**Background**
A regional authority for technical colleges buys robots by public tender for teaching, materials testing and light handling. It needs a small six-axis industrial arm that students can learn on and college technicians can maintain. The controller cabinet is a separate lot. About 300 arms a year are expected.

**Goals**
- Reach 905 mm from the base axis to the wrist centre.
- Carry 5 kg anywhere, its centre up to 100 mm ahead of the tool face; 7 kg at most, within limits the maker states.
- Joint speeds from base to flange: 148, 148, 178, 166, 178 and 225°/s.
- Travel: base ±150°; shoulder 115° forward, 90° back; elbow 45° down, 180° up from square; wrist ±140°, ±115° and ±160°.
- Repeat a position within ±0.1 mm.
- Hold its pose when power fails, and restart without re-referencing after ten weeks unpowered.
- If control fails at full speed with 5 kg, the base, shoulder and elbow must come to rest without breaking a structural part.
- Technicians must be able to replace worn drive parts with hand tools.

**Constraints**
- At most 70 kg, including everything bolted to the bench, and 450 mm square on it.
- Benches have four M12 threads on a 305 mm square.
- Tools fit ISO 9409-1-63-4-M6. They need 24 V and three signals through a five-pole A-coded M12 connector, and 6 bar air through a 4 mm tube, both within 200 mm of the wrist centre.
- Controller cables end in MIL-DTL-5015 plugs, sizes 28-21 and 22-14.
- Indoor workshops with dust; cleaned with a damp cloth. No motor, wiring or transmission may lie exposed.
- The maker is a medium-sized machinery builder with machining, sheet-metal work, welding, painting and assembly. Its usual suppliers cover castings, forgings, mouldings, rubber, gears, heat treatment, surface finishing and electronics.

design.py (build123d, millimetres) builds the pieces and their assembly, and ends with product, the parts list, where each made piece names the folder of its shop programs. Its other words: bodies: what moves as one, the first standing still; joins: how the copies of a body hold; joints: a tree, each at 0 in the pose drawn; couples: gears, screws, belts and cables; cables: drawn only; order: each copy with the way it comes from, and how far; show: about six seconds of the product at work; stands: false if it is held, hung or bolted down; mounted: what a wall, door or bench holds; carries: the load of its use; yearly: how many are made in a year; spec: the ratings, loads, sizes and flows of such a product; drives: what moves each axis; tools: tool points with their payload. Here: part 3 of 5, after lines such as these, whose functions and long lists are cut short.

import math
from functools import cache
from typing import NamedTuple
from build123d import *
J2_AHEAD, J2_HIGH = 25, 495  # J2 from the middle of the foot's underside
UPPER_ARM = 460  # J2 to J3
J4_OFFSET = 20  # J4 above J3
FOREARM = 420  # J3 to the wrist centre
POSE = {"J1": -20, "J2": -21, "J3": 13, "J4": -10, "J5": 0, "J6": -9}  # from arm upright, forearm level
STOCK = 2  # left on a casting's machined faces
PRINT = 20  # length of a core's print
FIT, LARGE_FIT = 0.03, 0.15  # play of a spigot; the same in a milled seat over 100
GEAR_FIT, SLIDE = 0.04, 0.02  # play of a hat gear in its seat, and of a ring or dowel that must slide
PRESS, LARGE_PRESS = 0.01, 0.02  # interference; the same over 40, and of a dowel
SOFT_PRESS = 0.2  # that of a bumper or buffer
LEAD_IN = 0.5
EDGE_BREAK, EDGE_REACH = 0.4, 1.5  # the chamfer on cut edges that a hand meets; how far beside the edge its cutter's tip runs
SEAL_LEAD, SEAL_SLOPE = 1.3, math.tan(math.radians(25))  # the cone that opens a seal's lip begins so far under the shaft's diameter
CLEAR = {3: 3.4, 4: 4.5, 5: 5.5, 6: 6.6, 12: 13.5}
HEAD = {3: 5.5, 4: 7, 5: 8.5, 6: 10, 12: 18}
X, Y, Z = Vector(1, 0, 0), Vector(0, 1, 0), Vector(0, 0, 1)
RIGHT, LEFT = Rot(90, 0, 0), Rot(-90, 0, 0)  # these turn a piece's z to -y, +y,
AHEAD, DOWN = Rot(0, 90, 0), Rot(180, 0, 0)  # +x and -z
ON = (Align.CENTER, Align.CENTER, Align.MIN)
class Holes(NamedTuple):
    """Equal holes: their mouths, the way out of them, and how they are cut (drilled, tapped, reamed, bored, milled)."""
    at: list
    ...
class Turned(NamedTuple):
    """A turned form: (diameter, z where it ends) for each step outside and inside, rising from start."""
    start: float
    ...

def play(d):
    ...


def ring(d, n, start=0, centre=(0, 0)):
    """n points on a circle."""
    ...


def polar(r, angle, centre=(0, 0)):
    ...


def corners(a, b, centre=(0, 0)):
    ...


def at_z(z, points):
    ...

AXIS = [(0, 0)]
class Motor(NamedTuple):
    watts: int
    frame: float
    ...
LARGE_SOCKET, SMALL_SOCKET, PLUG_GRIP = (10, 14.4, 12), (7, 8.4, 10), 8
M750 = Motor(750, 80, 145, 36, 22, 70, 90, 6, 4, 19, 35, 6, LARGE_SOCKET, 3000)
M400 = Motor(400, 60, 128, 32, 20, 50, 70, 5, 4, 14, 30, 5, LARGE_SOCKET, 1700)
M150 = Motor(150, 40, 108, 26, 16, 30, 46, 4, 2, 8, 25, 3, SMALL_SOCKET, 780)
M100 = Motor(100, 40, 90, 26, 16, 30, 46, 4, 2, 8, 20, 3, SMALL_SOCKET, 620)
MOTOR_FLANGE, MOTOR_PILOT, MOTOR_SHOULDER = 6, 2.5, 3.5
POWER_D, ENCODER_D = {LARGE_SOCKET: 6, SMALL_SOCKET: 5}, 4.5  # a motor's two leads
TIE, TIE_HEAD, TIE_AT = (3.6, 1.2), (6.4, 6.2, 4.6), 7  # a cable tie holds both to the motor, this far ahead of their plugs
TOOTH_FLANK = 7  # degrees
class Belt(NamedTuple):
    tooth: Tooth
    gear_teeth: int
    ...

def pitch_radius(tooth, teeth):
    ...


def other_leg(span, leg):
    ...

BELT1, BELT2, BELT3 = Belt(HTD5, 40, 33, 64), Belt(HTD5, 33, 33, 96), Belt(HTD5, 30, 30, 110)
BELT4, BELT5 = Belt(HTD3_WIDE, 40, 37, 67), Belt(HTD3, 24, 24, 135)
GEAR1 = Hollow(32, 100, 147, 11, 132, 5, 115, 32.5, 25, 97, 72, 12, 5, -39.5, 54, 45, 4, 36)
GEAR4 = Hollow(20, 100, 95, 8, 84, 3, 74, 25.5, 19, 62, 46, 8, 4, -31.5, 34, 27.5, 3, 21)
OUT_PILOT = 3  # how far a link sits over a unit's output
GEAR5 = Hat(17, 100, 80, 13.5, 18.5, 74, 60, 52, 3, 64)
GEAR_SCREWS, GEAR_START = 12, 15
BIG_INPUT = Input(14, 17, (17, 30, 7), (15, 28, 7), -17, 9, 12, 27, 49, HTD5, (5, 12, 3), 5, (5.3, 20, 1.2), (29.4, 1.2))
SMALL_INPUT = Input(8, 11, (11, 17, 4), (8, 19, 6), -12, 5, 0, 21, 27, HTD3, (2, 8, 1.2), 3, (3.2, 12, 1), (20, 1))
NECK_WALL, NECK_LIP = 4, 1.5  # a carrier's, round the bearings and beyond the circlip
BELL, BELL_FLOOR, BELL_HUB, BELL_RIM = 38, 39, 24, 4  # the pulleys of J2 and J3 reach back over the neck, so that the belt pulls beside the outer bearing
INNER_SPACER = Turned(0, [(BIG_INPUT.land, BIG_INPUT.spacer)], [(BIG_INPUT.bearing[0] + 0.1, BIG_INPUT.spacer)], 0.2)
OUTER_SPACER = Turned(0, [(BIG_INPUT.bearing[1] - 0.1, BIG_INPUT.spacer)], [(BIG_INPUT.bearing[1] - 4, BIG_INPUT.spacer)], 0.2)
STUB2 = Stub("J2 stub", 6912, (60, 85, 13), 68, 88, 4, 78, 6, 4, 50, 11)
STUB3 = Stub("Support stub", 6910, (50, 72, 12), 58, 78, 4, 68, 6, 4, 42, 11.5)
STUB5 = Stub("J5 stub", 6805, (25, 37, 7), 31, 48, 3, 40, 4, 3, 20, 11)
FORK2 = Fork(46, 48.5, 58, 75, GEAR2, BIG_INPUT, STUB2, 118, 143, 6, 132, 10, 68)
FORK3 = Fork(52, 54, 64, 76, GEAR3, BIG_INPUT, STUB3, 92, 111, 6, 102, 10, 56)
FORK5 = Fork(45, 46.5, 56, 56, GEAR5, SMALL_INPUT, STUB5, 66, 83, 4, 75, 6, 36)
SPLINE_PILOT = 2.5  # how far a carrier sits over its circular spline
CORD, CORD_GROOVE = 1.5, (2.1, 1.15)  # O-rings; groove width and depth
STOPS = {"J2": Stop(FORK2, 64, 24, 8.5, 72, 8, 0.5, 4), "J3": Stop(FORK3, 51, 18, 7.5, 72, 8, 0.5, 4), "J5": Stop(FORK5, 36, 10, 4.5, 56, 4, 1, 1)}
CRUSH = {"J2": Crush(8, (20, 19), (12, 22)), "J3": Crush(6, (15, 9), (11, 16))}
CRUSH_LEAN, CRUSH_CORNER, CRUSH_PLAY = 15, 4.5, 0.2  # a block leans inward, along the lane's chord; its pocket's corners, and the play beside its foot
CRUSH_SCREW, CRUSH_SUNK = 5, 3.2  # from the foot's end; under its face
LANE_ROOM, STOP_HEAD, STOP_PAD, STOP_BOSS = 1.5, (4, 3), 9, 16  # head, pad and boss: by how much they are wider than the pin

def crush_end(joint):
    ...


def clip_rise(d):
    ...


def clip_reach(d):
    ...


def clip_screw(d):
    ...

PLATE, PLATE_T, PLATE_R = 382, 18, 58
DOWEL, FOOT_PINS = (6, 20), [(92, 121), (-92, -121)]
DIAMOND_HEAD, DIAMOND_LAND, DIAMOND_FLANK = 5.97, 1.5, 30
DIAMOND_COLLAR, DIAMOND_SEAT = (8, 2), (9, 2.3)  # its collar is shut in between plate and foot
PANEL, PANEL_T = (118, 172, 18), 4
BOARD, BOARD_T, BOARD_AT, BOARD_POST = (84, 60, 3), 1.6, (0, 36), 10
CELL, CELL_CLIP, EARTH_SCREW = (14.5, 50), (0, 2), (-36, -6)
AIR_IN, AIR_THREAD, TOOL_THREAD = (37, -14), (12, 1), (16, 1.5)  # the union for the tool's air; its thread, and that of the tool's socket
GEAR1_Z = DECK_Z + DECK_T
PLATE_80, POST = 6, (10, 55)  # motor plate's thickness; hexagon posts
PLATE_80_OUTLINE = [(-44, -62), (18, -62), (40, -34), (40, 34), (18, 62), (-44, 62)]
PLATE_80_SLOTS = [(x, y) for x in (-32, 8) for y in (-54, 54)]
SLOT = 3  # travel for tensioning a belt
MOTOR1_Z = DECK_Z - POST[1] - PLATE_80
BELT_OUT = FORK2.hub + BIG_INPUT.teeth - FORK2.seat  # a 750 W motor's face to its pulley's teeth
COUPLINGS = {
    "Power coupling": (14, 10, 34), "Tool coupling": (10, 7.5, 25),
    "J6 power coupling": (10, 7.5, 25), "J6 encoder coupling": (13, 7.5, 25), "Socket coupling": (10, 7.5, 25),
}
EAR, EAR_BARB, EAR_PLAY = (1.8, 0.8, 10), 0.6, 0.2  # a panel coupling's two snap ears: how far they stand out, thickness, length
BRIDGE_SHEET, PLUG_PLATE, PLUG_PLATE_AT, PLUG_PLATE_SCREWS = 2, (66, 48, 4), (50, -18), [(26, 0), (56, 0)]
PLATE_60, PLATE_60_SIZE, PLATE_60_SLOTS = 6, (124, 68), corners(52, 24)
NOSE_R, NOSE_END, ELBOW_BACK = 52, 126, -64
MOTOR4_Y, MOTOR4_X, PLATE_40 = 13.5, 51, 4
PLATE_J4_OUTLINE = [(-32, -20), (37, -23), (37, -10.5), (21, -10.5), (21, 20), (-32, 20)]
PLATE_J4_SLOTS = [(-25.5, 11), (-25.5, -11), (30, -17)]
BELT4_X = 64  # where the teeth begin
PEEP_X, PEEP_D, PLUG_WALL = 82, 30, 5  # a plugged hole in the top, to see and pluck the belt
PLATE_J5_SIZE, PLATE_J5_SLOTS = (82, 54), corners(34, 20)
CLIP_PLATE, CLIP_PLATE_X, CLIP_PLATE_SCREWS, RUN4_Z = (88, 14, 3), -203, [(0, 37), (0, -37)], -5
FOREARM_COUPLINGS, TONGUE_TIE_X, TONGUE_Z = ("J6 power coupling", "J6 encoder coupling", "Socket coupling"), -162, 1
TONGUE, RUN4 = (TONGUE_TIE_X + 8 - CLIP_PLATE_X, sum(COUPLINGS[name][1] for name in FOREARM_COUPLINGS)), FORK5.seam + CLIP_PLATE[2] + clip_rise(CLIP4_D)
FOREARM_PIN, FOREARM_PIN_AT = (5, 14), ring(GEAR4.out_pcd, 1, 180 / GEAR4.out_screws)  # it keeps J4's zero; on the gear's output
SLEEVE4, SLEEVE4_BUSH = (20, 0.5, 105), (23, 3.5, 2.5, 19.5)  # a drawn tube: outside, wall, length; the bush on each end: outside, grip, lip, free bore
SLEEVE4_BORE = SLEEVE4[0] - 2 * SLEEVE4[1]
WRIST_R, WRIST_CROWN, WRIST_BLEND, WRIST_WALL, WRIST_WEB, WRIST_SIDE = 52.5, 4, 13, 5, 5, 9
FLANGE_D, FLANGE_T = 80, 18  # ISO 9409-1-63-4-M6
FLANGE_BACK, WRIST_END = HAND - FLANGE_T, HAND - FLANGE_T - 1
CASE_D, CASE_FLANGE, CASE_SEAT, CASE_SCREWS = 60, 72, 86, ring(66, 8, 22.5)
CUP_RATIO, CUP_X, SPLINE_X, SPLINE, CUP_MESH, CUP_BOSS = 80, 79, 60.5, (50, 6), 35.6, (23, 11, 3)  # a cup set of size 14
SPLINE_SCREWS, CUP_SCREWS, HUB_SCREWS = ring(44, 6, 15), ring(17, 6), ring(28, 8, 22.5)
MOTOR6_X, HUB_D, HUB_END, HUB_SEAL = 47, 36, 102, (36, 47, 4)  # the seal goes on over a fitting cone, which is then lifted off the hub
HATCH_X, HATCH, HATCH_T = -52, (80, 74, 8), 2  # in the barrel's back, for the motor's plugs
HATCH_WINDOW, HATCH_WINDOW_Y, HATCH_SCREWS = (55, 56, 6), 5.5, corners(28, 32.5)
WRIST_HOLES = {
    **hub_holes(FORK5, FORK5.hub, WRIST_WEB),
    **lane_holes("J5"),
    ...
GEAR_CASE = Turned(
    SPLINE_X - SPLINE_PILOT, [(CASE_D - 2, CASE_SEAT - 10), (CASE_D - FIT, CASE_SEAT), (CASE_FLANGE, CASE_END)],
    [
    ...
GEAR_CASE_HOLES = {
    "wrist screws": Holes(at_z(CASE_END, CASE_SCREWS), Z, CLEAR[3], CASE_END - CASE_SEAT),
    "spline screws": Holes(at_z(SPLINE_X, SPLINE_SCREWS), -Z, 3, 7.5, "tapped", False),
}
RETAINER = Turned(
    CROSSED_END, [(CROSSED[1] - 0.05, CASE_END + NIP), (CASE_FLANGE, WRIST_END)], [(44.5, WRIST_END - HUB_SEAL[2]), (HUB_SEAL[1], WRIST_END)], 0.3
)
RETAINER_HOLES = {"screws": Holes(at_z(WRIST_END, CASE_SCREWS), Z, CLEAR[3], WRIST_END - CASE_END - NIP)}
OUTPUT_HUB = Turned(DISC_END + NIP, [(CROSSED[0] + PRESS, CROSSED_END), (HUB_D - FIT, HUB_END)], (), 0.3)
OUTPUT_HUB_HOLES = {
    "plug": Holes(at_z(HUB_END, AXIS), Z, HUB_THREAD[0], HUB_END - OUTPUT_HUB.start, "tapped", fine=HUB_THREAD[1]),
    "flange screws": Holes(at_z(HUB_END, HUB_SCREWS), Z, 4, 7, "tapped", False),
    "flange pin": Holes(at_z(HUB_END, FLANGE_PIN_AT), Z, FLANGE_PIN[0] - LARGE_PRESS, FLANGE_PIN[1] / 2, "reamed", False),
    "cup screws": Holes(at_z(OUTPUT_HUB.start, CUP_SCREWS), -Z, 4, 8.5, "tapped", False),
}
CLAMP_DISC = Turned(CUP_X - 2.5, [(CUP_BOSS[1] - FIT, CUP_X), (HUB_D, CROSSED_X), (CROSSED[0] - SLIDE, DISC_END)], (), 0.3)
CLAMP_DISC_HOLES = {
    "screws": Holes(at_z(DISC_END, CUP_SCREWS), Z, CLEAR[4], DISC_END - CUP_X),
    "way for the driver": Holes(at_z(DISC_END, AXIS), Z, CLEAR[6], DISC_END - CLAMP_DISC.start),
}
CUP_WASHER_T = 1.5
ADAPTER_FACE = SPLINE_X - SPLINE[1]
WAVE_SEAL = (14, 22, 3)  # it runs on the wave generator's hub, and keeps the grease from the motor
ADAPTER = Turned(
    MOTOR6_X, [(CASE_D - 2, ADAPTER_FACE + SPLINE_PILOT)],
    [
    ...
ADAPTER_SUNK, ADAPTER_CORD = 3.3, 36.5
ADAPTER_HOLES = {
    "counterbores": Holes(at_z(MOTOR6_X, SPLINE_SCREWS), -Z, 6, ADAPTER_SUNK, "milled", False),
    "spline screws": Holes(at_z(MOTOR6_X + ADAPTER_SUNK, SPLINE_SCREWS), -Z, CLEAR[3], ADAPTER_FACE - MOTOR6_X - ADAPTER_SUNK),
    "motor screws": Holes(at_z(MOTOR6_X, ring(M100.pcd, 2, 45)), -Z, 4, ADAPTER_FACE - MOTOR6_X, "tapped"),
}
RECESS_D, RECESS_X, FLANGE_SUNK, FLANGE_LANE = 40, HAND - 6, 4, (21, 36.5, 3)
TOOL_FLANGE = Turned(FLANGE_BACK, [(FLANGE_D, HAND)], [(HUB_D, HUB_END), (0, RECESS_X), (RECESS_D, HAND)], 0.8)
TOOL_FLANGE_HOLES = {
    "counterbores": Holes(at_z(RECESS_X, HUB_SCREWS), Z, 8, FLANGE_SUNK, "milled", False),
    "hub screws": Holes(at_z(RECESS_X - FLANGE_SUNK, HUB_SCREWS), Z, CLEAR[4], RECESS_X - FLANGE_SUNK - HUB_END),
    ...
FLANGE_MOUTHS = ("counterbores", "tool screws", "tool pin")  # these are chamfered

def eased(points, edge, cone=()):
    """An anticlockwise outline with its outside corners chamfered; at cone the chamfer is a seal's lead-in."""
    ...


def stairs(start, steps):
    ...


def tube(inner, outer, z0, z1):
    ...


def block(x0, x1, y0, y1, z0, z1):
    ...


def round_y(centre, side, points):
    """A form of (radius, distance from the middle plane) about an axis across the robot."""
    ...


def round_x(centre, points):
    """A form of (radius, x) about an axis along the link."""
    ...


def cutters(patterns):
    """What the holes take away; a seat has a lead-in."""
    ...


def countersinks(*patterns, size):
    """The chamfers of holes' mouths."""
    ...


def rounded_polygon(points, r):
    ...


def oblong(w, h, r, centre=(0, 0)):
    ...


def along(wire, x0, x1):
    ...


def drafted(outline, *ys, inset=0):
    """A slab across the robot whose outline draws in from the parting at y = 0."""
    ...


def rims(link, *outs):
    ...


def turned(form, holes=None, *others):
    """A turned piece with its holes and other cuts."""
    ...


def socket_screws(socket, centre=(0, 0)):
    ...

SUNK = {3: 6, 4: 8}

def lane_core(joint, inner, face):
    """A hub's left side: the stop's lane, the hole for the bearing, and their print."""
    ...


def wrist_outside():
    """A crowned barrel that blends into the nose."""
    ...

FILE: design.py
@cache
def wrist_cores():
    floor, face, end, wide = FORK5.hub - GEAR5.length, FORK5.hub + STOCK, WRIST_END + STOCK, FLANGE_D / 2 + 2
    room, bore, recess = WRIST_R - WRIST_WALL - 0.5, CASE_D / 2 - STOCK, CASE_FLANGE / 2 - 1.5
    web, side_wall, back = WRIST_WEB - floor, FORK5.hub - WRIST_SIDE, HATCH_X - STOCK
    with BuildPart() as core:
        add(round_y((0, 0), 1, [(30, web - 1), (31, web), (room, web), (room, side_wall - 4), (room - 4, side_wall), (1, side_wall)]))
        add(lane_core("J5", side_wall, face))
        add(along(oblong(*HATCH_WINDOW, (HATCH_WINDOW_Y, 0)), back - 1, -20))
        add(drafted(lambda inset: oblong(PRINT - 2 * inset, HATCH[1] - 10 - 2 * inset, 0, (back - PRINT / 2 + 1, 0)), -35, 0, 35) - wrist_outside())  # its print
        add(along(oblong(2 * (floor - WRIST_WEB) + M100.socket[0], 46, 6, (M100.socket[0] / 2, 0)), 20, MOTOR6_X + 2))
        add(round_x(
            (0, 0),
            [
                (bore + 1.5, MOTOR6_X - 1.5), (bore + 5, MOTOR6_X + 3), (bore + 5, CASE_SEAT - 16), (bore, CASE_SEAT - 11), (bore, CASE_SEAT + STOCK),
                (recess, CASE_SEAT + STOCK), (recess, end)
            ]
        ))
        add(drafted(lambda inset: oblong(PRINT - inset, 2 * (wide - inset), 0, (end + (PRINT - inset) / 2, 0)), -wide, 0, wide))  # its print
    gear = GEAR5.d / 2 - STOCK
    return [*core.solids(), round_y((0, 0), -1, [(gear, floor + STOCK), (gear, face), (gear - 2, face + PRINT)])]


@cache
def wrist_faced():
    return (wrist_outside() & block(HATCH_X, WRIST_END, -FORK5.hub, FORK5.hub, -99, 99)).solid()


def make_wrist_body():
    with BuildPart() as wrist:
        add(wrist_faced())
        chamfer(rims(wrist.part, X, -X, Y, -Y), EDGE_BREAK)
        for core in wrist_cores():
            add(core, mode=Mode.SUBTRACT)
        add(cutters(WRIST_HOLES) + countersinks(WRIST_HOLES["nose recess"], size=LEAD_IN), mode=Mode.SUBTRACT)
        add(RIGHT * cord_groove(GEAR5.cord + CORD, FORK5.hub - GEAR5.length, -1), mode=Mode.SUBTRACT)
    return wrist.part


def make_wrist_hatch():
    with BuildPart() as hatch:
        with BuildSketch():
            RectangleRounded(*HATCH)
            with Locations(*HATCH_SCREWS):
                Circle(CLEAR[3] / 2, mode=Mode.SUBTRACT)
        extrude(amount=HATCH_T)
    return hatch.part


def cord_groove(middle, z, way):
    """The groove of an O-ring in a face at z."""
    return tube(middle - CORD_GROOVE[0], middle + CORD_GROOVE[0], z, z + way * CORD_GROOVE[1])


def make_j6_gear_case():
    return turned(GEAR_CASE, GEAR_CASE_HOLES)


def make_j6_retainer():
    return turned(RETAINER, RETAINER_HOLES)


def make_j6_hub():
    return turned(OUTPUT_HUB, OUTPUT_HUB_HOLES)


def make_j6_clamp_disc():
    return turned(CLAMP_DISC, CLAMP_DISC_HOLES)


def make_j6_cup_washer():
    with BuildPart() as washer:
        with BuildSketch():
            Circle(CUP_BOSS[0] / 2 + 1)
            Circle(CUP_BOSS[1] / 2 - 1, mode=Mode.SUBTRACT)
            with Locations(*CUP_SCREWS):
                Circle(CLEAR[4] / 2, mode=Mode.SUBTRACT)
        extrude(amount=CUP_WASHER_T)
    return washer.part


def make_j6_motor_adapter():
    return turned(ADAPTER, ADAPTER_HOLES, cord_groove(ADAPTER_CORD + CORD, ADAPTER_FACE, -1))


def make_tool_flange():
    inner, outer, deep = FLANGE_LANE
    with BuildPart() as flange:
        add(turned(TOOL_FLANGE, TOOL_FLANGE_HOLES, tube(2 * inner, 2 * outer, FLANGE_BACK, FLANGE_BACK + deep)))
        chamfer([e for e in flange.edges().group_by(Axis.Z)[0] if round(e.radius, 2) in (inner, outer)], LEAD_IN)
        add(countersinks(*(TOOL_FLANGE_HOLES[title] for title in FLANGE_MOUTHS), size=LEAD_IN), mode=Mode.SUBTRACT)
    return flange.part


# ================================================================ carriers, shafts and stubs of J2, J3 and J5
def carrier_form(fork):
    """z = 0 is the circular spline's face."""
    shaft, seat = fork.input, fork.seat - fork.hub
    top, bore = shaft.outer + shaft.clip[1] + NECK_LIP, shaft.bearing[1]
    return Turned(
        -SPLINE_PILOT, [(fork.spigot - play(fork.spigot), seat), (fork.d, seat + fork.flange), (bore + 2 * NECK_WALL, top)],
        [(fork.gear.spline + FIT, 0), shaft.seal[1:], (bore - 4, shaft.inner), (bore - PRESS, top)], 0.4
    )


def carrier_holes(fork):
    gear, top = fork.gear, fork.seat - fork.hub + fork.flange
    return {
        "cheek screws": Holes(at_z(top, ring(fork.pcd, GEAR_SCREWS, GEAR_START)), Z, CLEAR[gear.screw], fork.flange),
        "spline screws": Holes(at_z(fork.floor, ring(gear.spline_pcd, GEAR_SCREWS)), Z, CLEAR[gear.screw], fork.floor),
        "grease ports": Holes(at_z(fork.floor, ring(fork.ports, 2, 90)), Z, 4, fork.floor, "tapped"),  # in at the lower, out at the upper
    }


def carrier_dish(fork):
    """Inside and outside diameter of the hollow in which the spline's screws sit."""
    return (fork.input.bearing[1] + 2 * NECK_WALL, fork.gear.spline_pcd + HEAD[fork.gear.screw] + 1)


def carrier_cord(fork):
    return round(fork.gear.mesh + 0.6)


def clip_groove(shaft):
    return (shaft.clip[0], shaft.outer, shaft.outer + shaft.clip[1] + 0.1)


def carrier(fork):
    groove = clip_groove(fork.input)
    return turned(
        carrier_form(fork), carrier_holes(fork), tube(*carrier_dish(fork), fork.floor, fork.seat - fork.hub + fork.flange), tube(0, *groove),
        cord_groove(carrier_cord(fork) + CORD, 0, 1)
    )


def make_j2_carrier():
    return carrier(FORK2)


def make_j3_carrier():
    return carrier(FORK3)


def make_j5_carrier():
    return carrier(FORK5)


def shaft_form(shaft, on_collar=0, on_seat=0):
    """The collar and the bearings' seat may have stock on them for grinding."""
    steps = [(shaft.seat - FIT, -1), (shaft.collar + on_collar, shaft.inner), (shaft.bearing[0] + on_seat, shaft.outer - 0.2), (shaft.seat - FIT, shaft.end - 0.3)]
    return Turned(shaft.wave + 0.3, steps, (), 0.3, (shaft.collar - SEAL_LEAD, -1))


def key_spots(shaft):
    """Where the middles of its two keys lie."""
    return ((shaft.wave - 1) / 2, shaft.end - 1.5 - shaft.key[1] / 2)

def shaft_holes(shaft):
    form = shaft_form(shaft)
    return {
        f"{name} end screw": Holes([Vector(0, 0, z)], out, shaft.screw, 2.4 * shaft.screw, "tapped", False)
        for name, z, out in (("inner", form.start, -Z), ("outer", form.outside[-1][1], Z))
    }


def key_place(shaft, z):
    return Pos(shaft.seat / 2 - shaft.key[2], 0, z) * AHEAD


def input_shaft(shaft):
    return turned(shaft_form(shaft), shaft_holes(shaft), *(key_place(shaft, z) * make_parallel_key(shaft, PRESS) for z in key_spots(shaft)))


def make_input_shaft():
    return input_shaft(BIG_INPUT)


def make_j5_input_shaft():
    return input_shaft(SMALL_INPUT)


def make_inner_spacer():
    return turned(INNER_SPACER)


def make_outer_spacer():
    return turned(OUTER_SPACER)


def stub_form(stub):
    """z = 0 is the seat on the cheek. The gear locates the joint: the bearing floats on the stub, whose shoulder stands clear."""
    return Turned(
        -stub.reach - stub.bearing[2],
        [
            (stub.bearing[0] - SLIDE, 0.5 - stub.reach), (stub.bearing[0] + 3.5, 2.5 - stub.reach), (stub.pilot - LARGE_FIT, 0),
            (stub.d, stub.flange)
        ],
        [(stub.bore, stub.flange)], 0.7
    )


def stub_holes(stub):
    return {"screws": Holes(at_z(stub.flange, ring(stub.pcd, stub.screws)), Z, CLEAR[stub.screw], stub.flange)}


def make_j2_stub():
    return turned(stub_form(STUB2), stub_holes(STUB2))


def make_support_stub():
    return turned(stub_form(STUB3), stub_holes(STUB3))


def make_j5_stub():
    return turned(stub_form(STUB5), stub_holes(STUB5))


def stop_form(stop):
    """z = 0 is under the head."""
    return Turned(stop.fork.hub - stop.reach - stop.seat, [(stop.tip, 0), (stop.pin + STOP_HEAD[0], STOP_HEAD[1])])


def puller_thread(stop):
    return Holes(at_z(STOP_HEAD[1], AXIS), Z, stop.puller, 1.5 * stop.puller, "tapped", False)


def stop_pin(stop):
    return turned(stop_form(stop), {"puller": puller_thread(stop)})


def make_j2_stop_pin():
    return stop_pin(STOPS["J2"])


def make_j3_stop_pin():
    return stop_pin(STOPS["J3"])


def make_j5_stop_pin():
    return stop_pin(STOPS["J5"])


def crush_holes(joint):
    thick, spot = CRUSH[joint].thick, [(crush_end(joint) - CRUSH_SCREW, 0)]
    return {
        "counterbore": Holes(at_z(thick, spot), Z, SUNK[3], CRUSH_SUNK, "milled", False),
        "screw": Holes(at_z(thick - CRUSH_SUNK, spot), Z, CLEAR[3], thick - CRUSH_SUNK),
    }


def crush_block(joint):
    """The origin is the middle of the pin, which the hollow nose fits."""
    crush, end = CRUSH[joint], crush_end(joint)
    with BuildPart() as piece:
        with BuildSketch():
            with Locations((end, 0)):
                RectangleRounded(*crush.foot, CRUSH_CORNER, align=(Align.MAX, Align.CENTER))
            Rectangle(end - CRUSH_SCREW, crush.nose[1], align=(Align.MIN, Align.CENTER))
            Circle(STOPS[joint].pin / 2, mode=Mode.SUBTRACT)
        extrude(amount=crush.thick)
        add(cutters(crush_holes(joint)), mode=Mode.SUBTRACT)
    return piece.part


def make_j2_crush_block():
    return crush_block("J2")


def make_j3_crush_block():
    return crush_block("J3")


# ================================================================ pulleys and motor plates
def tip_diameter(tooth, teeth):
    return round(2 * (pitch_radius(tooth, teeth) - tooth.land), 2)


def groove_points(form, rim):
    """Nine points across a groove on the x axis, in a rim of this radius: rounded tip, flank, bottom, flank, rounded tip."""
    (r, depth, tip), outward, aside = form, Vector(*polar(1, TOOTH_FLANK)), Vector(*polar(1, 90 + TOOTH_FLANK))
    foot = X * (rim - depth + r) + aside * r
    off = foot.dot(aside) + tip
    centre = aside * off + outward * other_leg(rim - tip, off)
    half = [centre + v.normalized() * tip for v in (centre, centre.normalized() - aside, -aside)] + [foot]
    return [*half, X * (rim - depth), *(Vector(p.X, -p.Y) for p in half[::-1])]


def groove_edges(points):
    return [Edge.make_three_point_arc(*points[k:k + 3]) if k % 3 == 0 else Edge.make_line(*points[k:k + 2]) for k in (0, 2, 3, 5, 6)]


def grooves(tooth, teeth, z):
    """The gaps between a pulley's teeth, from z upward; the first points along x."""
    points = groove_points(tooth.groove, tip_diameter(tooth, teeth) / 2)
    with BuildLine() as outline:
        add(groove_edges(points))
        Polyline(points[-1], points[-1] + X, points[0] + X, points[0])
    with BuildPart() as gaps:
        with BuildSketch(Plane.XY.offset(z)):
            with PolarLocations(0, teeth):
                add(Face(outline.wire()))
        extrude(amount=tooth.face)
    return gaps.solids()


def keyway_top(shaft):
    return shaft.seat / 2 - shaft.key[2] + shaft.key[0] + 0.2


def keyed_form(shaft, teeth):
    """Its nose bears on the inner ring, inside the circlip."""
    tooth, tip = shaft.tooth, tip_diameter(shaft.tooth, teeth)
    front = shaft.teeth + tooth.face
    rim = [(round(tip + 4), shaft.teeth), (tip, front)]
    if shaft is BIG_INPUT:
        return Turned(shaft.teeth - BELL_RIM, [*rim, (BELL_HUB, shaft.end)], [(BELL, shaft.outer), (shaft.seat, shaft.end)], 0.3)
    return Turned(shaft.outer, [(shaft.land, shaft.teeth - tooth.flange), *rim], [(shaft.seat, shaft.end), (shaft.washer[1] + 1, front)], 0.2)


def keyed_pulley(shaft, teeth):
    keyway = block(0, keyway_top(shaft), -shaft.key[0] / 2, shaft.key[0] / 2, shaft.outer, shaft.end)
    hollow = [tube(shaft.land, BELL, shaft.outer - 1, BELL_FLOOR)] if shaft is BIG_INPUT else []
    return turned(keyed_form(shaft, teeth), None, keyway, *hollow, *grooves(shaft.tooth, teeth, shaft.teeth))


def make_j2_pulley():
    return keyed_pulley(BIG_INPUT, BELT2.gear_teeth)


def make_j3_pulley():
    return keyed_pulley(BIG_INPUT, BELT3.gear_teeth)


def make_j5_pulley():
    return keyed_pulley(SMALL_INPUT, BELT5.gear_teeth)


PULLEY1_LONG = GEAR1_Z + GEAR1.in_z - MOTOR1_Z - BELT_OUT
PULLEY4_LONG = NOSE_END + GEAR4.in_z - BELT4_X


def hollow_form(gear, belt, long):
    """z = 0 is the end of the gear's input shaft."""
    tip = tip_diameter(belt.tooth, belt.gear_teeth)
    return Turned(-4, [(round(tip + 3), long - belt.tooth.face), (tip, long)], [(gear.in_d + FIT, 0), (gear.bore, long)], 0.3)


def hollow_holes(gear, long):
    return {"screws": Holes(at_z(long, ring(gear.in_pcd, 6)), Z, CLEAR[gear.in_screw], long)}


def hollow_pulley(gear, belt, long):
    return turned(hollow_form(gear, belt, long), hollow_holes(gear, long), *grooves(belt.tooth, belt.gear_teeth, long - belt.tooth.face))


def make_j1_pulley():
    return hollow_pulley(GEAR1, BELT1, PULLEY1_LONG)


def make_j4_pulley():
    return hollow_pulley(GEAR4, BELT4, PULLEY4_LONG)


class MotorPlate(NamedTuple):
    """z = 0 is the motor's face; the slots run along x."""
    motor: Motor
    outline: list
    corner: float
    thick: float
    slots: list
    screw: int


PLATES = {
    "80": MotorPlate(M750, PLATE_80_OUTLINE, 8, PLATE_80, PLATE_80_SLOTS, 6),
    "J3": MotorPlate(M400, corners(PLATE_60_SIZE[0] / 2, PLATE_60_SIZE[1] / 2), 8, PLATE_60, PLATE_60_SLOTS, 5),
    "J4": MotorPlate(M150, PLATE_J4_OUTLINE, 4, PLATE_40, PLATE_J4_SLOTS, 4),
    "J5": MotorPlate(M100, corners(PLATE_J5_SIZE[0] / 2, PLATE_J5_SIZE[1] / 2), 6, PLATE_40, PLATE_J5_SLOTS, 4),
}


def motor_screws(motor):
    return ring(motor.pcd, motor.screws, 45)


def plate_holes(plate):
    motor = plate.motor
    return {
        "pilot": Holes(at_z(0, AXIS), -Z, motor.pilot + FIT, plate.thick, "bored"),
        "motor screws": Holes(at_z(0, motor_screws(motor)), -Z, motor.screw, plate.thick, "tapped"),
    }


def motor_plate(plate):
    with BuildPart() as piece:
        with BuildSketch():
            add(Face(rounded_polygon(plate.outline, plate.corner)))
            with Locations(*plate.slots):
                SlotCenterToCenter(SLOT, CLEAR[plate.screw], mode=Mode.SUBTRACT)
        extrude(amount=plate.thick)
        add(cutters(plate_holes(plate)), mode=Mode.SUBTRACT)
    return piece.part


def make_large_motor_plate():
    return motor_plate(PLATES["80"])


def make_j3_motor_plate():
    return motor_plate(PLATES["J3"])


def make_j4_motor_plate():
    return motor_plate(PLATES["J4"])


def make_j5_motor_plate():
    return motor_plate(PLATES["J5"])


# ================================================================ bought parts
HEX_KEY = {3: 2.5, 4: 3, 5: 4, 6: 5, 12: 10}
WASHER = {4: (4.3, 9, 0.8), 5: (5.3, 10, 1), 6: (6.4, 12, 1.6), 12: (13, 24, 2.5)}
SPRING_WASHER, SEALING_WASHER = (12.2, 21.1, 2.5), (4.2, 8, 1)
LENGTHS = (5, 6, 8, 10, 12, 14, 16, 18, 20, 25, 30, 35, 40)
SET_SCREW = {M750: (5, 8), M400: (5, 8), M150: (3, 5), M100: (3, 5)}
STUD, CLIP_WIDE, CLIP_FOOT, PLUG_LIP, BUSH_WALL = 10, 12, 2, 1.5, 1.5
HEADERS = {"Encoder header": (19.9, 5.8, 9.8), "Link header": (27.9, 9, 12), "Cell header": (7.4, 5.8, 9.8)}
SOCKET_IN, SOCKET_OUT, CONTACT_PITCH = 20, 18, 5
TAG, TOOTHED_WASHER = (0.8, 7.5, 12), (4.3, 8, 0.5)  # an earth tag's thickness, and the reach and height of its barrel
FLAT_TAG = (0.8, 14, 4.6)  # thickness, reach and diameter of a straight one's barrel
TOOL_SOCKET, AIR_UNION = (20, 4, 19), (14, 8, 14)  # flange or hexagon, height, tail
TOOL_D, AIR_D, EARTH_D = 4.5, 4, 2.8  # the tool's cable and air tube, and the earth wire


def spun(points, *cuts):
    """A bought piece from its half section."""
    with BuildPart() as piece:
        with BuildSketch(Plane.XZ):
            Polygon(*points, align=None)
        revolve(axis=Axis.Z)
        if cuts:
            add(list(cuts), mode=Mode.SUBTRACT)
    return piece.part


def hexagon(across_flats, z0, z1):
    return Solid.extrude(Face(Wire.make_polygon(at_z(z0, ring(across_flats / math.cos(math.pi / 6), 6)))), (0, 0, z1 - z0))


def make_cap_screw(d, length):
    r, head, tip = d / 2, HEAD[d] / 2, min(0.12 * d, 0.6)
    return spun(
        [(0, -length), (r - tip, -length), (r, tip - length), (r, 0), (head, 0), (head, 0.9 * d), (head - 0.1 * d, d), (0, d)],
        hexagon(HEX_KEY[d], 0.45 * d, d)
    )


def make_set_screw(d, length):
    return spun([(0, -length), (0.38 * d, -length), (d / 2, 0.12 * d - length), (d / 2, 0), (0, 0)], hexagon(d / 2, -d / 2, 0))


def make_washer(bore, d, thick):
    return turned(Turned(0, [(d, thick)], [(bore, thick)], 0.1))


def make_spring_washer():
    bore, d, thick = SPRING_WASHER
    return turned(Turned(0, [(d, thick)], [(bore, thick)], 0.2), None, Pos(0, 0, thick / 2) * Rot(30, 0, 0) * block(0, d, -0.3, 0.3, -d, d))


def make_dowel(d, length):
    return turned(Turned(0, [(d, length)], (), 0.6))


def make_diamond_pin():
    """Its round half is pressed in up to the collar; the lands of its head lie along y."""
    (d, length), r = DOWEL, DIAMOND_HEAD / 2
    wide = DIAMOND_LAND / 2 + other_leg(r, DIAMOND_LAND / 2) * math.tan(math.radians(DIAMOND_FLANK))
    long = wide / math.tan(math.radians(DIAMOND_FLANK))
    with BuildPart() as pin:
        add(make_dowel(d, length))
        with BuildSketch(Plane.XY.offset(length / 2)):
            Circle(d)
            with BuildSketch(mode=Mode.SUBTRACT):
                Polygon((wide, 0), (0, long), (-wide, 0), (0, -long), align=None)
                Circle(r, mode=Mode.INTERSECT)
        extrude(amount=length / 2, mode=Mode.SUBTRACT)
        with BuildSketch(Plane.XY.offset(length / 2 - DIAMOND_SEAT[1])):
            Circle(DIAMOND_COLLAR[0] / 2)
        extrude(amount=DIAMOND_COLLAR[1])
    return pin.part


def make_post():
    flats, long = POST
    with BuildPart() as post:
        add(hexagon(flats, 0, long))
        add(tube(0, 6, long, long + STUD))
        add(tube(0, 6, 0, STUD + 2), mode=Mode.SUBTRACT)
    return post.part


def make_standoff():
    with BuildPart() as standoff:
        add(hexagon(5.5, 0, BOARD_POST))
        Hole(1.5)
    return standoff.part


def make_bumper(d, high):
    return turned(Turned(0, [(d + SOFT_PRESS, high)]))


def make_toothed_washer():
    bore, d, thick = TOOTHED_WASHER
    with BuildPart() as washer:
        with BuildSketch():
            Circle(d / 2)
            Circle(bore / 2, mode=Mode.SUBTRACT)
            with PolarLocations(d / 2, 8):
                Rectangle(2, 1.2, mode=Mode.SUBTRACT)
        extrude(amount=thick)
    return washer.part


def make_p_clip(d):
    """The bundle runs along y; the screw is at +x."""
    with BuildPart() as clip:
        with BuildSketch(Plane.XZ):
            with Locations((0, clip_rise(d))):
                Circle(clip_rise(d))
            Rectangle(clip_reach(d) + 6, CLIP_FOOT, align=(Align.MIN, Align.MIN))
            with Locations((0, clip_rise(d))):
                Circle(d / 2, mode=Mode.SUBTRACT)
        extrude(amount=CLIP_WIDE / 2, both=True)
        with Locations((clip_reach(d), 0, CLIP_FOOT)):
            Hole(clip_screw(d) / 2 + 0.1, CLIP_FOOT)
    return clip.part


def make_blanking_plug(d):
    r, wall = d / 2, PLUG_WALL
    return spun([
        (0, PLUG_LIP), (r + 1.5, PLUG_LIP), (r + 2.5, 0), (r, 0), (r, -wall), (r + 0.8, -wall), (r - 0.8, -wall - 3), (r - 2.5, -wall - 3),
        (r - 2.5, -1), (0, -1)
    ])


def make_cable_bush(stub):
    """z = 0 is under its flange; six barbed fingers catch behind the stub."""
    long, r, inside = stub.flange + stub.reach + stub.bearing[2], stub.bore / 2 - 0.05, stub.bore / 2 - BUSH_WALL
    outline = [
        (inside, -long - 2), (inside + 0.7, -long - 2.5), (r - 0.3, -long - 2.5), (r + 0.8, -long), (r, -long), (r, 0), (r + 2, 0),
        (r + 2, BUSH_WALL), (inside + 0.7, BUSH_WALL), (inside, BUSH_WALL - 0.7)
    ]
    return spun(outline, *(Rot(0, 0, 60 * k) * block(-r - 1, r + 1, -0.75, 0.75, -long - 3, 11 - long) for k in range(3)))


def make_sleeve_bush():
    """z = 0 is the tube's end."""
    d, grip, lip, bore = SLEEVE4_BUSH
    return turned(Turned(-lip, [(d, grip)], [(SLEEVE4_BORE, 0), (bore, grip)], 0.8))


def make_o_ring(bore, cord=CORD):
    with BuildPart() as o_ring:
        Torus((bore + cord) / 2, cord / 2)
    return o_ring.part


def make_shaft_seal(bore, d, wide):
    """The air side lies on z = 0."""
    # Drawn as fitted: free, its rubber case is 0.2 over the bore and its lip 1 under the shaft
    outline = [(0.93, 0), (1, 0.1), (1, 0.9), (0.93, 1), (0.74, 1), (0.72, 0.28), (0.34, 0.28), (0.36, 0.9), (0.22, 0.95), (0, 0.72), (0.2, 0.28), (0.22, 0)]
    return spun([(bore / 2 + a * (d - bore) / 2, b * wide) for a, b in outline])


def make_circlip(shaft):
    groove, thick = shaft.clip
    with BuildPart() as clip:
        with BuildSketch():
            Circle(groove / 2)
            with Locations((0, -0.02 * groove)):
                Circle(0.42 * groove, mode=Mode.SUBTRACT)
            lugs = [polar(0.415 * groove, a) for a in (248, 292)]
            with Locations(*lugs):
                Circle(0.075 * groove)
            with Locations(*lugs):
                Circle(0.034 * groove, mode=Mode.SUBTRACT)
            Rectangle(0.18 * groove, groove, align=(Align.CENTER, Align.MAX), mode=Mode.SUBTRACT)
        extrude(amount=thick)
    return clip.part


def make_parallel_key(shaft, less=0):
    wide, long, _ = shaft.key
    with BuildPart() as key:
        with BuildSketch():
            SlotOverall(long, wide - less)
        extrude(amount=wide)
    return key.part


def make_inner_ring(bore, d, wide):
    return turned(Turned(0, [(bore + 0.32 * (d - bore), wide)], [(bore, wide)], 0.3))


def make_outer_ring(bore, d, wide):
    return turned(Turned(0, [(d, wide)], [(bore + 0.32 * (d - bore) + 0.2, wide)], 0.3))


def raceway(d, z0, z1):
    """The parting between a bearing's rings, from below."""
    middle, v = (z0 + z1) / 2, (z1 - z0) / 5
    return [(d / 2, z0), (d / 2, middle - v), (d / 2 + v / 2, middle), (d / 2, middle + v), (d / 2, z1)]


def make_inner_race(bore, d, wide):
    return spun(eased([(bore / 2, wide), (bore / 2, 0), *raceway((bore + d) / 2 - 0.1, 0, wide)], 0.3))


def make_outer_race(bore, d, wide):
    return spun(eased([(d / 2, 0), (d / 2, wide), *raceway((bore + d) / 2 + 0.1, 0, wide)[::-1]], 0.3))


def unit_holes(z, pcd, n, start, out, d, depth):
    return Holes(at_z(z, ring(pcd, n, start)), out, d, depth, "tapped", False)


def output_threads(gear):
    return unit_holes(gear.out_z, gear.out_pcd, gear.out_screws, GEAR_START if gear is GEAR1 else 0, Z, gear.out_screw, 2 * gear.out_screw + 1)


def input_threads(gear):
    return unit_holes(gear.in_z, gear.in_pcd, 6, 0, -Z, gear.in_screw, 2 * gear.in_screw + 0.5)


def spline_threads(gear):
    return unit_holes(gear.length, gear.spline_pcd, GEAR_SCREWS, 0, Z, gear.screw, 2 * gear.screw + 2)


def make_hollow_housing(gear):
    top, shaft = gear.out_z - OUT_PILOT - 1, gear.in_pcd + gear.in_screw + 2
    outside = stairs(-gear.depth, [(gear.body, 0), (gear.d, gear.flange), (gear.body, top)])
    inside = [*raceway(gear.out_d + 0.2, 2, top)[::-1], (shaft / 2 + 0.1, 2), (shaft / 2 + 0.1, -gear.depth)]
    return spun(
        eased(outside + inside, LEAD_IN),
        *cutters({"screws": unit_holes(gear.flange, gear.pcd, GEAR_SCREWS, GEAR_START, Z, CLEAR[gear.screw], gear.flange)})
    )


def make_hollow_output(gear):
    inner = gear.bore / 2 + 3.1
    race = raceway(gear.out_d, 2, gear.out_z - OUT_PILOT - 1)[1:-1]
    pin = {"pin": Holes(at_z(gear.out_z, FOREARM_PIN_AT), Z, FOREARM_PIN[0] - LARGE_PRESS, FOREARM_PIN[1] / 2, "reamed", False)}
    return spun(
        eased([(inner, 2.3), (gear.out_d / 2, 2.3), *race, (gear.out_d / 2, gear.out_z), (inner, gear.out_z)], LEAD_IN),
        *cutters({"threads": output_threads(gear), **(pin if gear is GEAR4 else {})})
    )


def make_hollow_input(gear):
    steps = [(gear.in_d, -gear.depth - 0.2), (gear.in_pcd + gear.in_screw + 2, 2), (gear.bore + 6, gear.out_z - 1)]
    return turned(Turned(gear.in_z, steps, [(gear.bore, gear.out_z - 1)], 0.3), {"threads": input_threads(gear)})


def hat_thick(gear):
    return gear.size / 10


def hat_screws(gear, z0, z1):
    return cutters({"screws": unit_holes(z1, gear.pcd, GEAR_SCREWS, GEAR_START, Z, CLEAR[gear.screw], z1 - z0)})


def make_hat_flexspline(gear):
    r, wall, brim = gear.mesh / 2 - 0.15, gear.size / 40, gear.spline / 2 + 1
    outline = [
        (r - wall, 0.6), (brim, 0.6), (brim, 0), (gear.d / 2, 0), (gear.d / 2, hat_thick(gear)), (brim, hat_thick(gear)), (brim, 0.6 + wall),
        (r, 0.6 + wall), (r, gear.length - 1), (r - wall, gear.length - 1)
    ]
    return spun(outline, *hat_screws(gear, 0, hat_thick(gear)))


def make_hat_outer_ring(gear):
    low = hat_thick(gear)
    return spun(eased([(gear.d / 2, low), (gear.d / 2, gear.ring), *raceway(gear.spline + 0.2, low, gear.ring)[::-1]], 0.3), *hat_screws(gear, low, gear.ring))


def make_hat_spline(gear):
    r, low = gear.mesh / 2, hat_thick(gear)
    outline = [
        (r + 0.8, low), *raceway(gear.spline, low, gear.ring)[:-1], (gear.spline / 2, gear.length), (r + 0.05, gear.length),
        (r + 0.05, 0.6 * gear.length), (r + 0.8, 0.6 * gear.length)
    ]
    return spun(eased(outline, 0.3), *cutters({"threads": spline_threads(gear)}))


def wave_generator(form, d, z0, z1, key, key_top, key_end):
    """A hub with its oval plug and thin ball bearing."""
    with BuildPart() as wave:
        add(turned(form))
        add(tube(form.outside[0][0] - 1, d, z0, z1))
        add([tube(0.8 * d, 0.9 * d, z, z + way) for z, way in ((z0, 1), (z1, -1))], mode=Mode.SUBTRACT)
        add(block(0, key_top, -key / 2, key / 2, form.start, key_end), mode=Mode.SUBTRACT)
    return wave.part


def make_hat_wave(fork):
    """z = 0 is the circular spline's face."""
    gear, shaft = fork.gear, fork.input
    hub = Turned(shaft.wave, [(2 * shaft.seat, -1)], [(shaft.seat, -1)], 0.3)
    return wave_generator(hub, gear.mesh - gear.size / 20 - 0.5, -1.5 - 0.33 * gear.length, -1.5, shaft.key[0], keyway_top(shaft), -1)


def make_cup_spline():
    return turned(
        Turned(ADAPTER_FACE, [(SPLINE[0], SPLINE_X)], [(CUP_MESH + 0.1, SPLINE_X)], 0.2),
        {"screws": Holes(at_z(SPLINE_X, SPLINE_SCREWS), Z, 3.5, SPLINE[1])}
    )


def make_cup_flexspline():
    r, wall, boss, bore, top = CUP_MESH / 2 - 0.15, 0.6, CUP_BOSS[0] / 2, CUP_BOSS[1] / 2, CUP_X - CUP_BOSS[2]
    outline = [
        (r, ADAPTER_FACE + 0.4), (r, CUP_X - 2), (r - 1.6, CUP_X - 0.4), (boss, CUP_X - 0.4), (boss, CUP_X), (bore, CUP_X), (bore, top), (boss, top),
        (boss, CUP_X - 1), (r - 1.9, CUP_X - 1), (r - wall, CUP_X - 2.3), (r - wall, ADAPTER_FACE + 0.4)
    ]
    return spun(outline, *cutters({"screws": Holes(at_z(CUP_X, CUP_SCREWS), Z, CLEAR[4], CUP_BOSS[2])}))


WAVE6_END = MOTOR6_X + M100.shaft_length + 1.5


def make_cup_wave():
    floor = MOTOR6_X + M100.shaft_length + 0.2
    hub = Turned(MOTOR6_X + MOTOR_SHOULDER, [(WAVE_SEAL[0], WAVE6_END)], [(M100.shaft, floor), (CLEAR[3], WAVE6_END)], 0.3)
    return wave_generator(hub, CUP_MESH - 1.7, ADAPTER_FACE + 0.6, SPLINE_X, M100.key, motor_key_top(M100) + 0.2, floor)


# ---------------------------------------------------------------- servo motors: z = 0 is the face, the sockets lie toward -x
def motor_key_top(motor):
    return motor.shaft / 2 + 0.4 * motor.key


def motor_joints(motor):
    """Where stator and brake end."""
    return motor.brake + motor.encoder - motor.length, motor.encoder - motor.length


def motor_shell(motor, z0, z1):
    """A length of the square frame, with its corners cut away for the screws."""
    with BuildPart() as shell:
        with BuildSketch(Plane.XY.offset(z0)):
            Rectangle(motor.frame, motor.frame)
            with PolarLocations(motor.pcd / 2 + motor.frame / 4 - HEAD[motor.screw] / 2 - 0.8, 4, 45):
                Circle(motor.frame / 4, mode=Mode.SUBTRACT)
        extrude(amount=z1 - z0)
    return shell.solids().sort_by(SortBy.VOLUME)[-1]


def make_stator(motor):
    back = motor_joints(motor)[0]
    with BuildPart() as stator:
        with BuildSketch():
            RectangleRounded(motor.frame, motor.frame, motor.frame / 10)
            with Locations(*motor_screws(motor)):
                Circle(CLEAR[motor.screw] / 2, mode=Mode.SUBTRACT)
        extrude(amount=-MOTOR_FLANGE)
        add(motor_shell(motor, back, -MOTOR_FLANGE))
        Cylinder(motor.pilot / 2, MOTOR_PILOT, align=ON)
        Hole(motor.shaft / 2 + 1.05)
        add(tube(0, motor.frame / 2 + 1, back, -MOTOR_FLANGE - 4), mode=Mode.SUBTRACT)
    return stator.part


def make_brake(motor):
    front, back = motor_joints(motor)
    with BuildPart() as brake:
        add(motor_shell(motor, back, front))
        Hole(motor.shaft / 2 + 0.05, motor.length)
    return brake.part


def socket_place(motor, side):
    """The mouth of the power socket (side 1) or the encoder's (side -1)."""
    return Pos(-(motor.frame + motor.socket[0]) / 2, side * motor.socket[1] / 2, motor_joints(motor)[1])


def plug_tongue(socket, side, tight=0):
    """One corner is cut off, so that each plug fits its own socket only."""
    a, b = socket[0] / 2 - 1, socket[1] / 2 - 1 + tight
    return Solid.extrude(
        Face(Wire.make_polygon(at_z(0, [(a, side * b), (a, -side * b), (-a, -side * b), (-a, side * (b - 1.5)), (1.5 - a, side * b)]))),
        (0, 0, 3 - socket[2])
    )


def make_encoder(motor):
    front, (high, wide, long) = motor_joints(motor)[1], motor.socket
    with BuildPart() as encoder:
        add(motor_shell(motor, -motor.length, front))
        add(Pos(0, 0, -motor.length) * Solid.make_cone(0.44 * motor.frame, 1.2 * motor.frame, motor.encoder), mode=Mode.INTERSECT)
        add(block(-motor.frame / 2 - high, -motor.frame / 2, -wide, wide, front - long, front))
        add([socket_place(motor, side) * plug_tongue(motor.socket, side) for side in (1, -1)], mode=Mode.SUBTRACT)
        add(tube(0, motor.frame / 2 + 1, front - motor.encoder / 2, front), mode=Mode.SUBTRACT)
    return encoder.part


def end_thread(motor):
    return Holes(at_z(motor.shaft_length, AXIS), Z, motor.key, 2.8 * motor.key, "tapped", False)


def make_rotor(motor):
    front, back = motor_joints(motor)
    steps = [
        (motor.frame / 2, back - 0.1), (motor.shaft, front + 0.1), (motor.frame / 2, -MOTOR_FLANGE - 4.1), (motor.shaft + 2, MOTOR_SHOULDER),
        (motor.shaft, motor.shaft_length)
    ]
    with BuildPart() as rotor:
        add(turned(Turned(back - 3, steps, (), 0.3), {"end": end_thread(motor)}))
        add(block(motor.shaft / 2 - 1, motor_key_top(motor), -motor.key / 2, motor.key / 2, MOTOR_SHOULDER + 2, motor.shaft_length - 2))
    return rotor.part


def make_motor_plug(socket, side):
    with BuildPart() as plug:
        Box(socket[0] - 0.4, socket[1] - 0.6, PLUG_GRIP, align=ON)
        fillet(plug.edges().filter_by(Axis.Z), 1)
        add(plug_tongue(socket, side, LARGE_PRESS))
    return plug.part


def make_cable_tie(motor):
    """Drawn tight round the brake and both leads, with its head on a cut corner."""
    half, (high, wide, _), lead = motor.frame / 2, motor.socket, POWER_D[motor.socket]
    flat = max(v.Y for v in motor_shell(motor, 0, 1).vertices() if abs(v.X - half) < 1e-6)
    side = [(half, flat), (flat, half), (-flat, half), (-half, flat), (-half - (high + lead) / 2, (wide + lead) / 2)]
    loop = rounded_polygon(side + [(x, -y) for x, y in side[::-1]], 0)
    with BuildPart() as tie:
        with BuildSketch():
            add(Face(loop.offset_2d(TIE[1])))
            add(Face(loop), mode=Mode.SUBTRACT)
        extrude(amount=TIE[0] / 2, both=True)
        with Locations(Rot(0, 0, 135) * Pos((half + flat) / math.sqrt(2), 0)):
            Box(TIE_HEAD[2], TIE_HEAD[0], TIE_HEAD[1], align=(Align.MIN, Align.CENTER, Align.CENTER))
    return tie.part


def make_coupling_tie():
    """Drawn tight round the clip plate's tongue and the three plugs on it, with its head underneath."""
    (low, thick, _), (high, _, _), under = *(COUPLINGS[name] for name in FOREARM_COUPLINGS[:2]), -CLIP_PLATE[2]
    side = [(high, thick / 2), (low, TONGUE[1] / 2), (under, TONGUE[1] / 2)]
    loop = rounded_polygon(side + [(x, -y) for x, y in side[::-1]], 0)
    with BuildPart() as tie:
        with BuildSketch():
            add(Face(loop.offset_2d(TIE[1])))
            add(Face(loop), mode=Mode.SUBTRACT)
        extrude(amount=TIE[0] / 2, both=True)
        with Locations((under, 0)):
            Box(TIE_HEAD[2], TIE_HEAD[0], TIE_HEAD[1], align=(Align.MAX, Align.CENTER, Align.CENTER))
    return tie.part


class Stage(NamedTuple):
    """A motor with its plate and belt; out is how far from its face the teeth begin."""
    motor: Motor
    plate: str
    belt: Belt
    out: float


def fork_out(fork):
    return fork.hub + fork.input.teeth - fork.seat


STAGES = {
    "J1": Stage(M750, "80", BELT1, BELT_OUT), "J2": Stage(M750, "80", BELT2, BELT_OUT), "J3": Stage(M400, "J3", BELT3, fork_out(FORK3)),
    "J4": Stage(M150, "J4", BELT4, BELT4_X - MOTOR4_X), "J5": Stage(M100, "J5", BELT5, fork_out(FORK5)),
}


def set_screw_hole(stage):
    d, long = SET_SCREW[stage.motor]
    return Holes([Vector(0, stage.motor.shaft / 2 + long, stage.out - stage.belt.tooth.flange - d / 2 - 0.3)], Y, d, long + 1, "tapped", False)


def make_motor_pulley(stage):
    """z = 0 is the motor's face."""
    motor, tooth, hole = stage.motor, stage.belt.tooth, set_screw_hole(stage)
    tip, end = tip_diameter(tooth, stage.belt.motor_teeth), stage.out + tooth.face
    steps = [(2 * hole.at[0].Y, stage.out - tooth.flange), (tip + 3, stage.out), (tip, end), (tip + 3, end + tooth.flange)]
    keyway = block(0, motor_key_top(motor) + 0.2, -motor.key / 2, motor.key / 2, 0, end + tooth.flange)
    return turned(
        Turned(MOTOR_SHOULDER, steps, [(motor.shaft, end + tooth.flange)], 0.3), {"set screw": hole}, keyway,
        *grooves(tooth, stage.belt.motor_teeth, stage.out)
    )


# ---------------------------------------------------------------- belts: the gear's pulley at the origin, the motor's along x
def belt_angles(belt):
    """Both pitch radii, the slope of the runs, and their length."""
    big, small = (pitch_radius(belt.tooth, n) for n in (belt.gear_teeth, belt.motor_teeth))
    slope = math.asin((big - small) / belt.span)
    return big, small, slope, belt.span * math.cos(slope)


def belt_point(belt, s, h):
    """s along the pitch line, clockwise from the top of the gear's pulley, and h outside it."""
    big, small, slope, run = belt_angles(belt)
    wrap, top = small * (math.pi - 2 * slope), math.pi / 2 - slope
    if s < run:
        return polar(s, -math.degrees(slope), polar(big + h, math.degrees(top)))
    if s < run + wrap:
        return polar(small + h, math.degrees(top - (s - run) / small), (belt.span, 0))
    if s < 2 * run + wrap:
        return polar(run + wrap - s, math.degrees(slope), polar(small + h, -math.degrees(top), (belt.span, 0)))
    return polar(big + h, -math.degrees(top + (s - 2 * run - wrap) / big))


def belt_phases(belt):
    """The turns that bring a groove of each pulley under a tooth."""
    big, small, slope, run = belt_angles(belt)
    top, half = math.pi / 2 - slope, belt.tooth.pitch / 2
    return math.degrees(top + half / big), math.degrees(top + (run - half) / small)


def make_belt(belt):
    tooth, (big, small, slope, run) = belt.tooth, belt_angles(belt)
    wrap, straight = small * (math.pi - 2 * slope), 1000  # a rim so large that it is as good as flat
    back = [belt_point(belt, s, tooth.back) for s in (0, run, run + wrap / 2, run + wrap, 2 * run + wrap)]
    teeth = [
        [belt_point(belt, (k + 0.5) * tooth.pitch - p.Y, p.length - straight - tooth.land) for p in groove_points(tooth.cog, straight)]
        for k in range(belt.teeth)
    ]
    with BuildLine() as outside:
        Line(*back[:2])
        ThreePointArc(*back[1:4])
        Line(*back[3:])
        ThreePointArc(back[4], (-big - tooth.back, 0), back[0])
    inside = Wire([e for a, b in zip(teeth, teeth[1:] + teeth[:1]) for e in (*groove_edges(a), Edge.make_line(a[-1], b[0]))])
    with BuildPart() as loop:
        extrude(Face(outside.wire(), [inside]), amount=tooth.width, dir=(0, 0, 1))
    return loop.part


# ---------------------------------------------------------------- on the panel
def make_panel_socket(socket):
    """z = 0 is the panel's outer face, z points outward."""
    mouth, floor = socket.thread - 6.5, SOCKET_OUT - 12
    with BuildPart() as shell:
        with BuildSketch():
            RectangleRounded(socket.flange, socket.flange, 4)
            with Locations(*socket_screws(socket)):
                Circle(CLEAR[socket.screw] / 2, mode=Mode.SUBTRACT)
        extrude(amount=socket.thick)
        add([tube(0, socket.shell, -PANEL_T - SOCKET_IN, 0), tube(0, socket.thread, 0, SOCKET_OUT)])
        add(tube(0, mouth, floor, SOCKET_OUT), mode=Mode.SUBTRACT)
        add(block(-1, 1, mouth / 2 - 1.3, mouth / 2 + 0.5, floor, SOCKET_OUT))  # key
        with Locations(*at_z(floor, AXIS + [p for n in socket.rings for p in ring(CONTACT_PITCH * n / 3, n, 90 + 180 / n)])):
            Cylinder(0.8, 7, align=ON)
    return shell.part


def make_header(name):
    """A shrouded header with its plug in it."""
    long, wide, high = HEADERS[name]
    with BuildPart() as header:
        Box(long, wide, high - 2.8, align=ON)
        Box(long - 1.2, wide - 1.4, high, align=ON)
    return header.part


def make_coupling(name, ears=False):
    """Plug and receptacle, latched together; the leads run along z. With ears, its collar lies on a sheet under z = 0."""
    (wide, high, long), (out, thick, reach) = COUPLINGS[name], EAR
    side = wide / 2 + out
    with BuildPart() as coupling:
        Box(wide - 1, high - 1, long)
        with Locations((0, 0, long / 6)):
            Box(wide, high, 2 * long / 3)
        if ears:
            Box(wide, high + 2, 1.5, align=ON)
            with BuildSketch(Plane.XZ):
                Polygon(
                    (0, -reach), (side, -reach), (side, -reach / 2), (side + EAR_BARB, -BRIDGE_SHEET), (side, -BRIDGE_SHEET), (side, 1), (side - thick, 1),
                    (side - thick, 1.5 - reach), (0, 1.5 - reach), align=None
                )
                mirror(about=Plane.YZ)
            extrude(amount=high / 4, both=True)
    return coupling.part


def make_cell():
    return turned(Turned(0, [(CELL[0], CELL[1] - 1), (5, CELL[1])]))


def make_earth_tag():
    """A ring terminal with its barrel bent up."""
    thick, reach, high = TAG
    with BuildPart() as tag:
        with BuildSketch():
            Circle(4)
            Rectangle(4, reach, align=(Align.CENTER, Align.MAX))
            Circle(2.15, mode=Mode.SUBTRACT)
        extrude(amount=thick)
        add(block(-2, 2, -reach - 2, 2 - reach, 0, high))
    return tag.part


def make_flat_earth_tag():
    thick, reach, barrel = FLAT_TAG
    with BuildPart() as tag:
        with BuildSketch():
            Circle(4)
            Rectangle(barrel - 1, reach / 2 + 1, align=(Align.CENTER, Align.MAX))
            Circle(2.15, mode=Mode.SUBTRACT)
        extrude(amount=thick)
        with BuildSketch(Plane.XZ.offset(reach / 2)):
            with Locations((0, barrel / 2 - 0.2)):
                Circle(barrel / 2)
        extrude(amount=reach / 2)
    return tag.part


def make_tool_socket():
    """M12, A-coded, to IEC 61076-2-101; z = 0 is under its flange."""
    flange, high, tail = TOOL_SOCKET
    with BuildPart() as socket:
        add(turned(Turned(-tail, [(TOOL_THREAD[0], 0), (flange, high)], (), 0.4)))
        add(tube(8.4, 12, high - 9, high), mode=Mode.SUBTRACT)
        with Locations(*at_z(high, AXIS + ring(5.5, 4, 45))):
            Hole(0.7, 8)
    return socket.part


def make_air_union():
    """z = 0 is under its hexagon; a tube pushes into each end."""
    flats, high, tail = AIR_UNION
    with BuildPart() as union:
        add(turned(Turned(-tail, [(AIR_THREAD[0], 0), (AIR_THREAD[0] - 2, high)], [(AIR_D, -3), (AIR_D - 1, -1), (AIR_D, high)], 0.3)))
        add(hexagon(flats, 0, 4) - tube(0, AIR_D + 1, 0, 4))
    return union.part


# ================================================================ where each copy lies, and the order in which it goes in
FRAMES = {"base": Pos(0, 0, PLATE_T)}
FRAMES["shoulder"] = FRAMES["base"] * Rot(0, 0, POSE["J1"])

FRAMES["upper arm"] = FRAMES["shoulder"] * Pos(J2_AHEAD, 0, J2_HIGH) * Rot(0, POSE["J2"], 0)
FRAMES["elbow"] = FRAMES["upper arm"] * Pos(0, 0, UPPER_ARM) * Rot(0, POSE["J3"], 0)
FRAMES["forearm"] = FRAMES["elbow"] * Pos(FOREARM, 0, J4_OFFSET) * Rot(POSE["J4"], 0, 0)
FRAMES["wrist"] = FRAMES["forearm"] * Rot(0, POSE["J5"], 0)
FRAMES["flange"] = FRAMES["wrist"] * Rot(POSE["J6"], 0, 0)
BASE, SHOULDER, ARM, ELBOW, FORE, WRIST, FLANGE = FRAMES.values()
LINKS = dict(zip(POSE, zip(FRAMES, list(FRAMES)[1:])))  # each joint's parent and child
PLACES, BODIES, JOINS, HINGES, COUPLES, MOTORS = {}, {name: [] for name in FRAMES}, [], [], [], {}


def numbers(vector):
    return [round(v, 4) for v in vector]


def point(place, *xyz):
    return (place * Pos(*xyz)).position


def way(place, direction):
    return point(place, *direction) - place.position


def up(z, turn=0):
    return Pos(0, 0, z) * Rot(0, 0, turn)


def put(piece, body, *places):
    """Adds copies of a piece to a body, and gives their names."""
    known = PLACES.setdefault(piece, [])
    names = [f"{piece}-{len(known) + k + 1}" for k in range(len(places))]
    known += places
    BODIES.setdefault(body, []).extend(names)
    return names


def last(piece):
    return f"{piece}-{len(PLACES[piece])}"


def step(names, place, direction=Z, travel=60):
    return [{"put": names, "from": numbers(way(place, direction)), "travel": travel}]


def fit(piece, body, *places, direction=Z, travel=60, join=None):
    """Copies that come in along their own z, or another direction of theirs; join is (piece, how)."""
    names = put(piece, body, *places)
    if join:
        JOINS.extend([name, last(join[0]), join[1]] for name in names)
    return step(names, places[0], direction, travel)


def group(name, steps, place, direction=Z, travel=60, path=None):
    """What is built aside and goes in as one."""
    put_in = [{"put": [f"@{name}"], "path": [numbers(way(place, move)) for move in path]}] if path else step([f"@{name}"], place, direction, travel)
    return [{"group": name, "steps": steps}, *put_in]


def screws(body, d, room, place, points, washer=False, travel=40):
    """The longest stock screws that room allows, class 12.9, set with threadlocker; place is the face under their heads or washers."""
    thick, seats = WASHER[d][2] if washer else 0, [place * Pos(x, y) for x, y in points]
    length = max(n for n in LENGTHS if n <= room + thick)
    washers = fit(f"Washer M{d}", body, *seats, travel=travel) if washer else []
    return washers + fit(f"Screw M{d}x{length}", body, *[seat * up(thick) for seat in seats], travel=length + travel)


def bearing(name, inner_body, outer_body, place, direction=Z, seat=None):
    rings = put(f"{name} inner ring", inner_body, place) + put(f"{name} outer ring", outer_body, place)
    JOINS.append([rings[1], last(seat), "press"])
    return step(rings, place, direction, 40)


def hinge(name, on, place):
    HINGES.append({"name": name, "type": "hinge", "on": on, "moves": name, "at": numbers(place.position), "axis": numbers(way(place, Z))})


def reduction(joint, gear_ratio, place, wave, output):
    """The gear's input turns against its output."""
    hinge(f"{joint} input", LINKS[joint][0], place)
    along_joint = way(place, Z).dot(joint_axis(joint))
    COUPLES.append({
        "follows": f"{joint} input", "drive": joint, "ratio": -gear_ratio * round(along_joint), "between": [last(wave), last(output)], "unit": True
    })


def joint_axis(joint):
    return way(FRAMES[LINKS[joint][1]], {"J1": Z, "J4": X, "J6": X}.get(joint, Y))


def servo(joint, motor, place, rotor_body, spun_place):
    body, size = LINKS[joint][0], f"{motor.watts} W"
    names = [
        put(f"{size} {part}", body, place)[0] for part in ("motor stator", "motor brake", "motor encoder")
    ] + put(f"{size} motor rotor", rotor_body, spun_place)
    MOTORS[joint] = (motor, place, [names[0], names[-1]], names[1:3])
    return step(names, place)


def plugged(joint, from_tail=False):
    """A motor's two plugs; they come along its side, or from behind and round the sockets."""
    (motor, place, _, (_, encoder)), steps = MOTORS[joint], []
    for name, side in (("power", 1), ("encoder", -1)):
        plug = put(f"{'Large' if motor.socket is LARGE_SOCKET else 'Small'} {name} plug", LINKS[joint][0], place * socket_place(motor, side))
        JOINS.append([*plug, encoder, "press"])
        moves = [Z * motor.socket[2], Y * side * (motor.socket[1] + 1), -Z * 65] if from_tail else [Z * (motor.length + 20)]
        steps.append({"put": plug, "path": [numbers(way(place, move)) for move in moves]})
    return steps


def tied(joint, ahead=TIE_AT):
    """The tie that takes the pull and twist of a motor's leads off its plugs."""
    motor, place, _, (brake, _) = MOTORS[joint]
    tie = put(f"Cable tie {motor.frame}", LINKS[joint][0], place * up(motor_joints(motor)[1] + PLUG_GRIP + ahead))
    JOINS.append([*tie, brake, "tie"])
    return [{"put": tie, "in_place": "tied"}]


def belt_frame(gear_place, motor_place):
    """On the gear's axis in the plane of the motor's face, with x toward the motor."""
    z = way(motor_place, Z)
    apart = motor_place.position - gear_place.position
    apart -= z * apart.dot(z)
    return Plane(motor_place.position - apart, x_dir=apart, z_dir=z).location


def input_place(joint, gear_place, motor_place):
    """The gear's place, turned so that its pulley's grooves meet the belt's teeth."""
    phase = belt_frame(gear_place, motor_place) * up(0, belt_phases(STAGES[joint].belt)[0])
    return Plane(gear_place.position, x_dir=way(phase, X), z_dir=way(gear_place, Z)).location
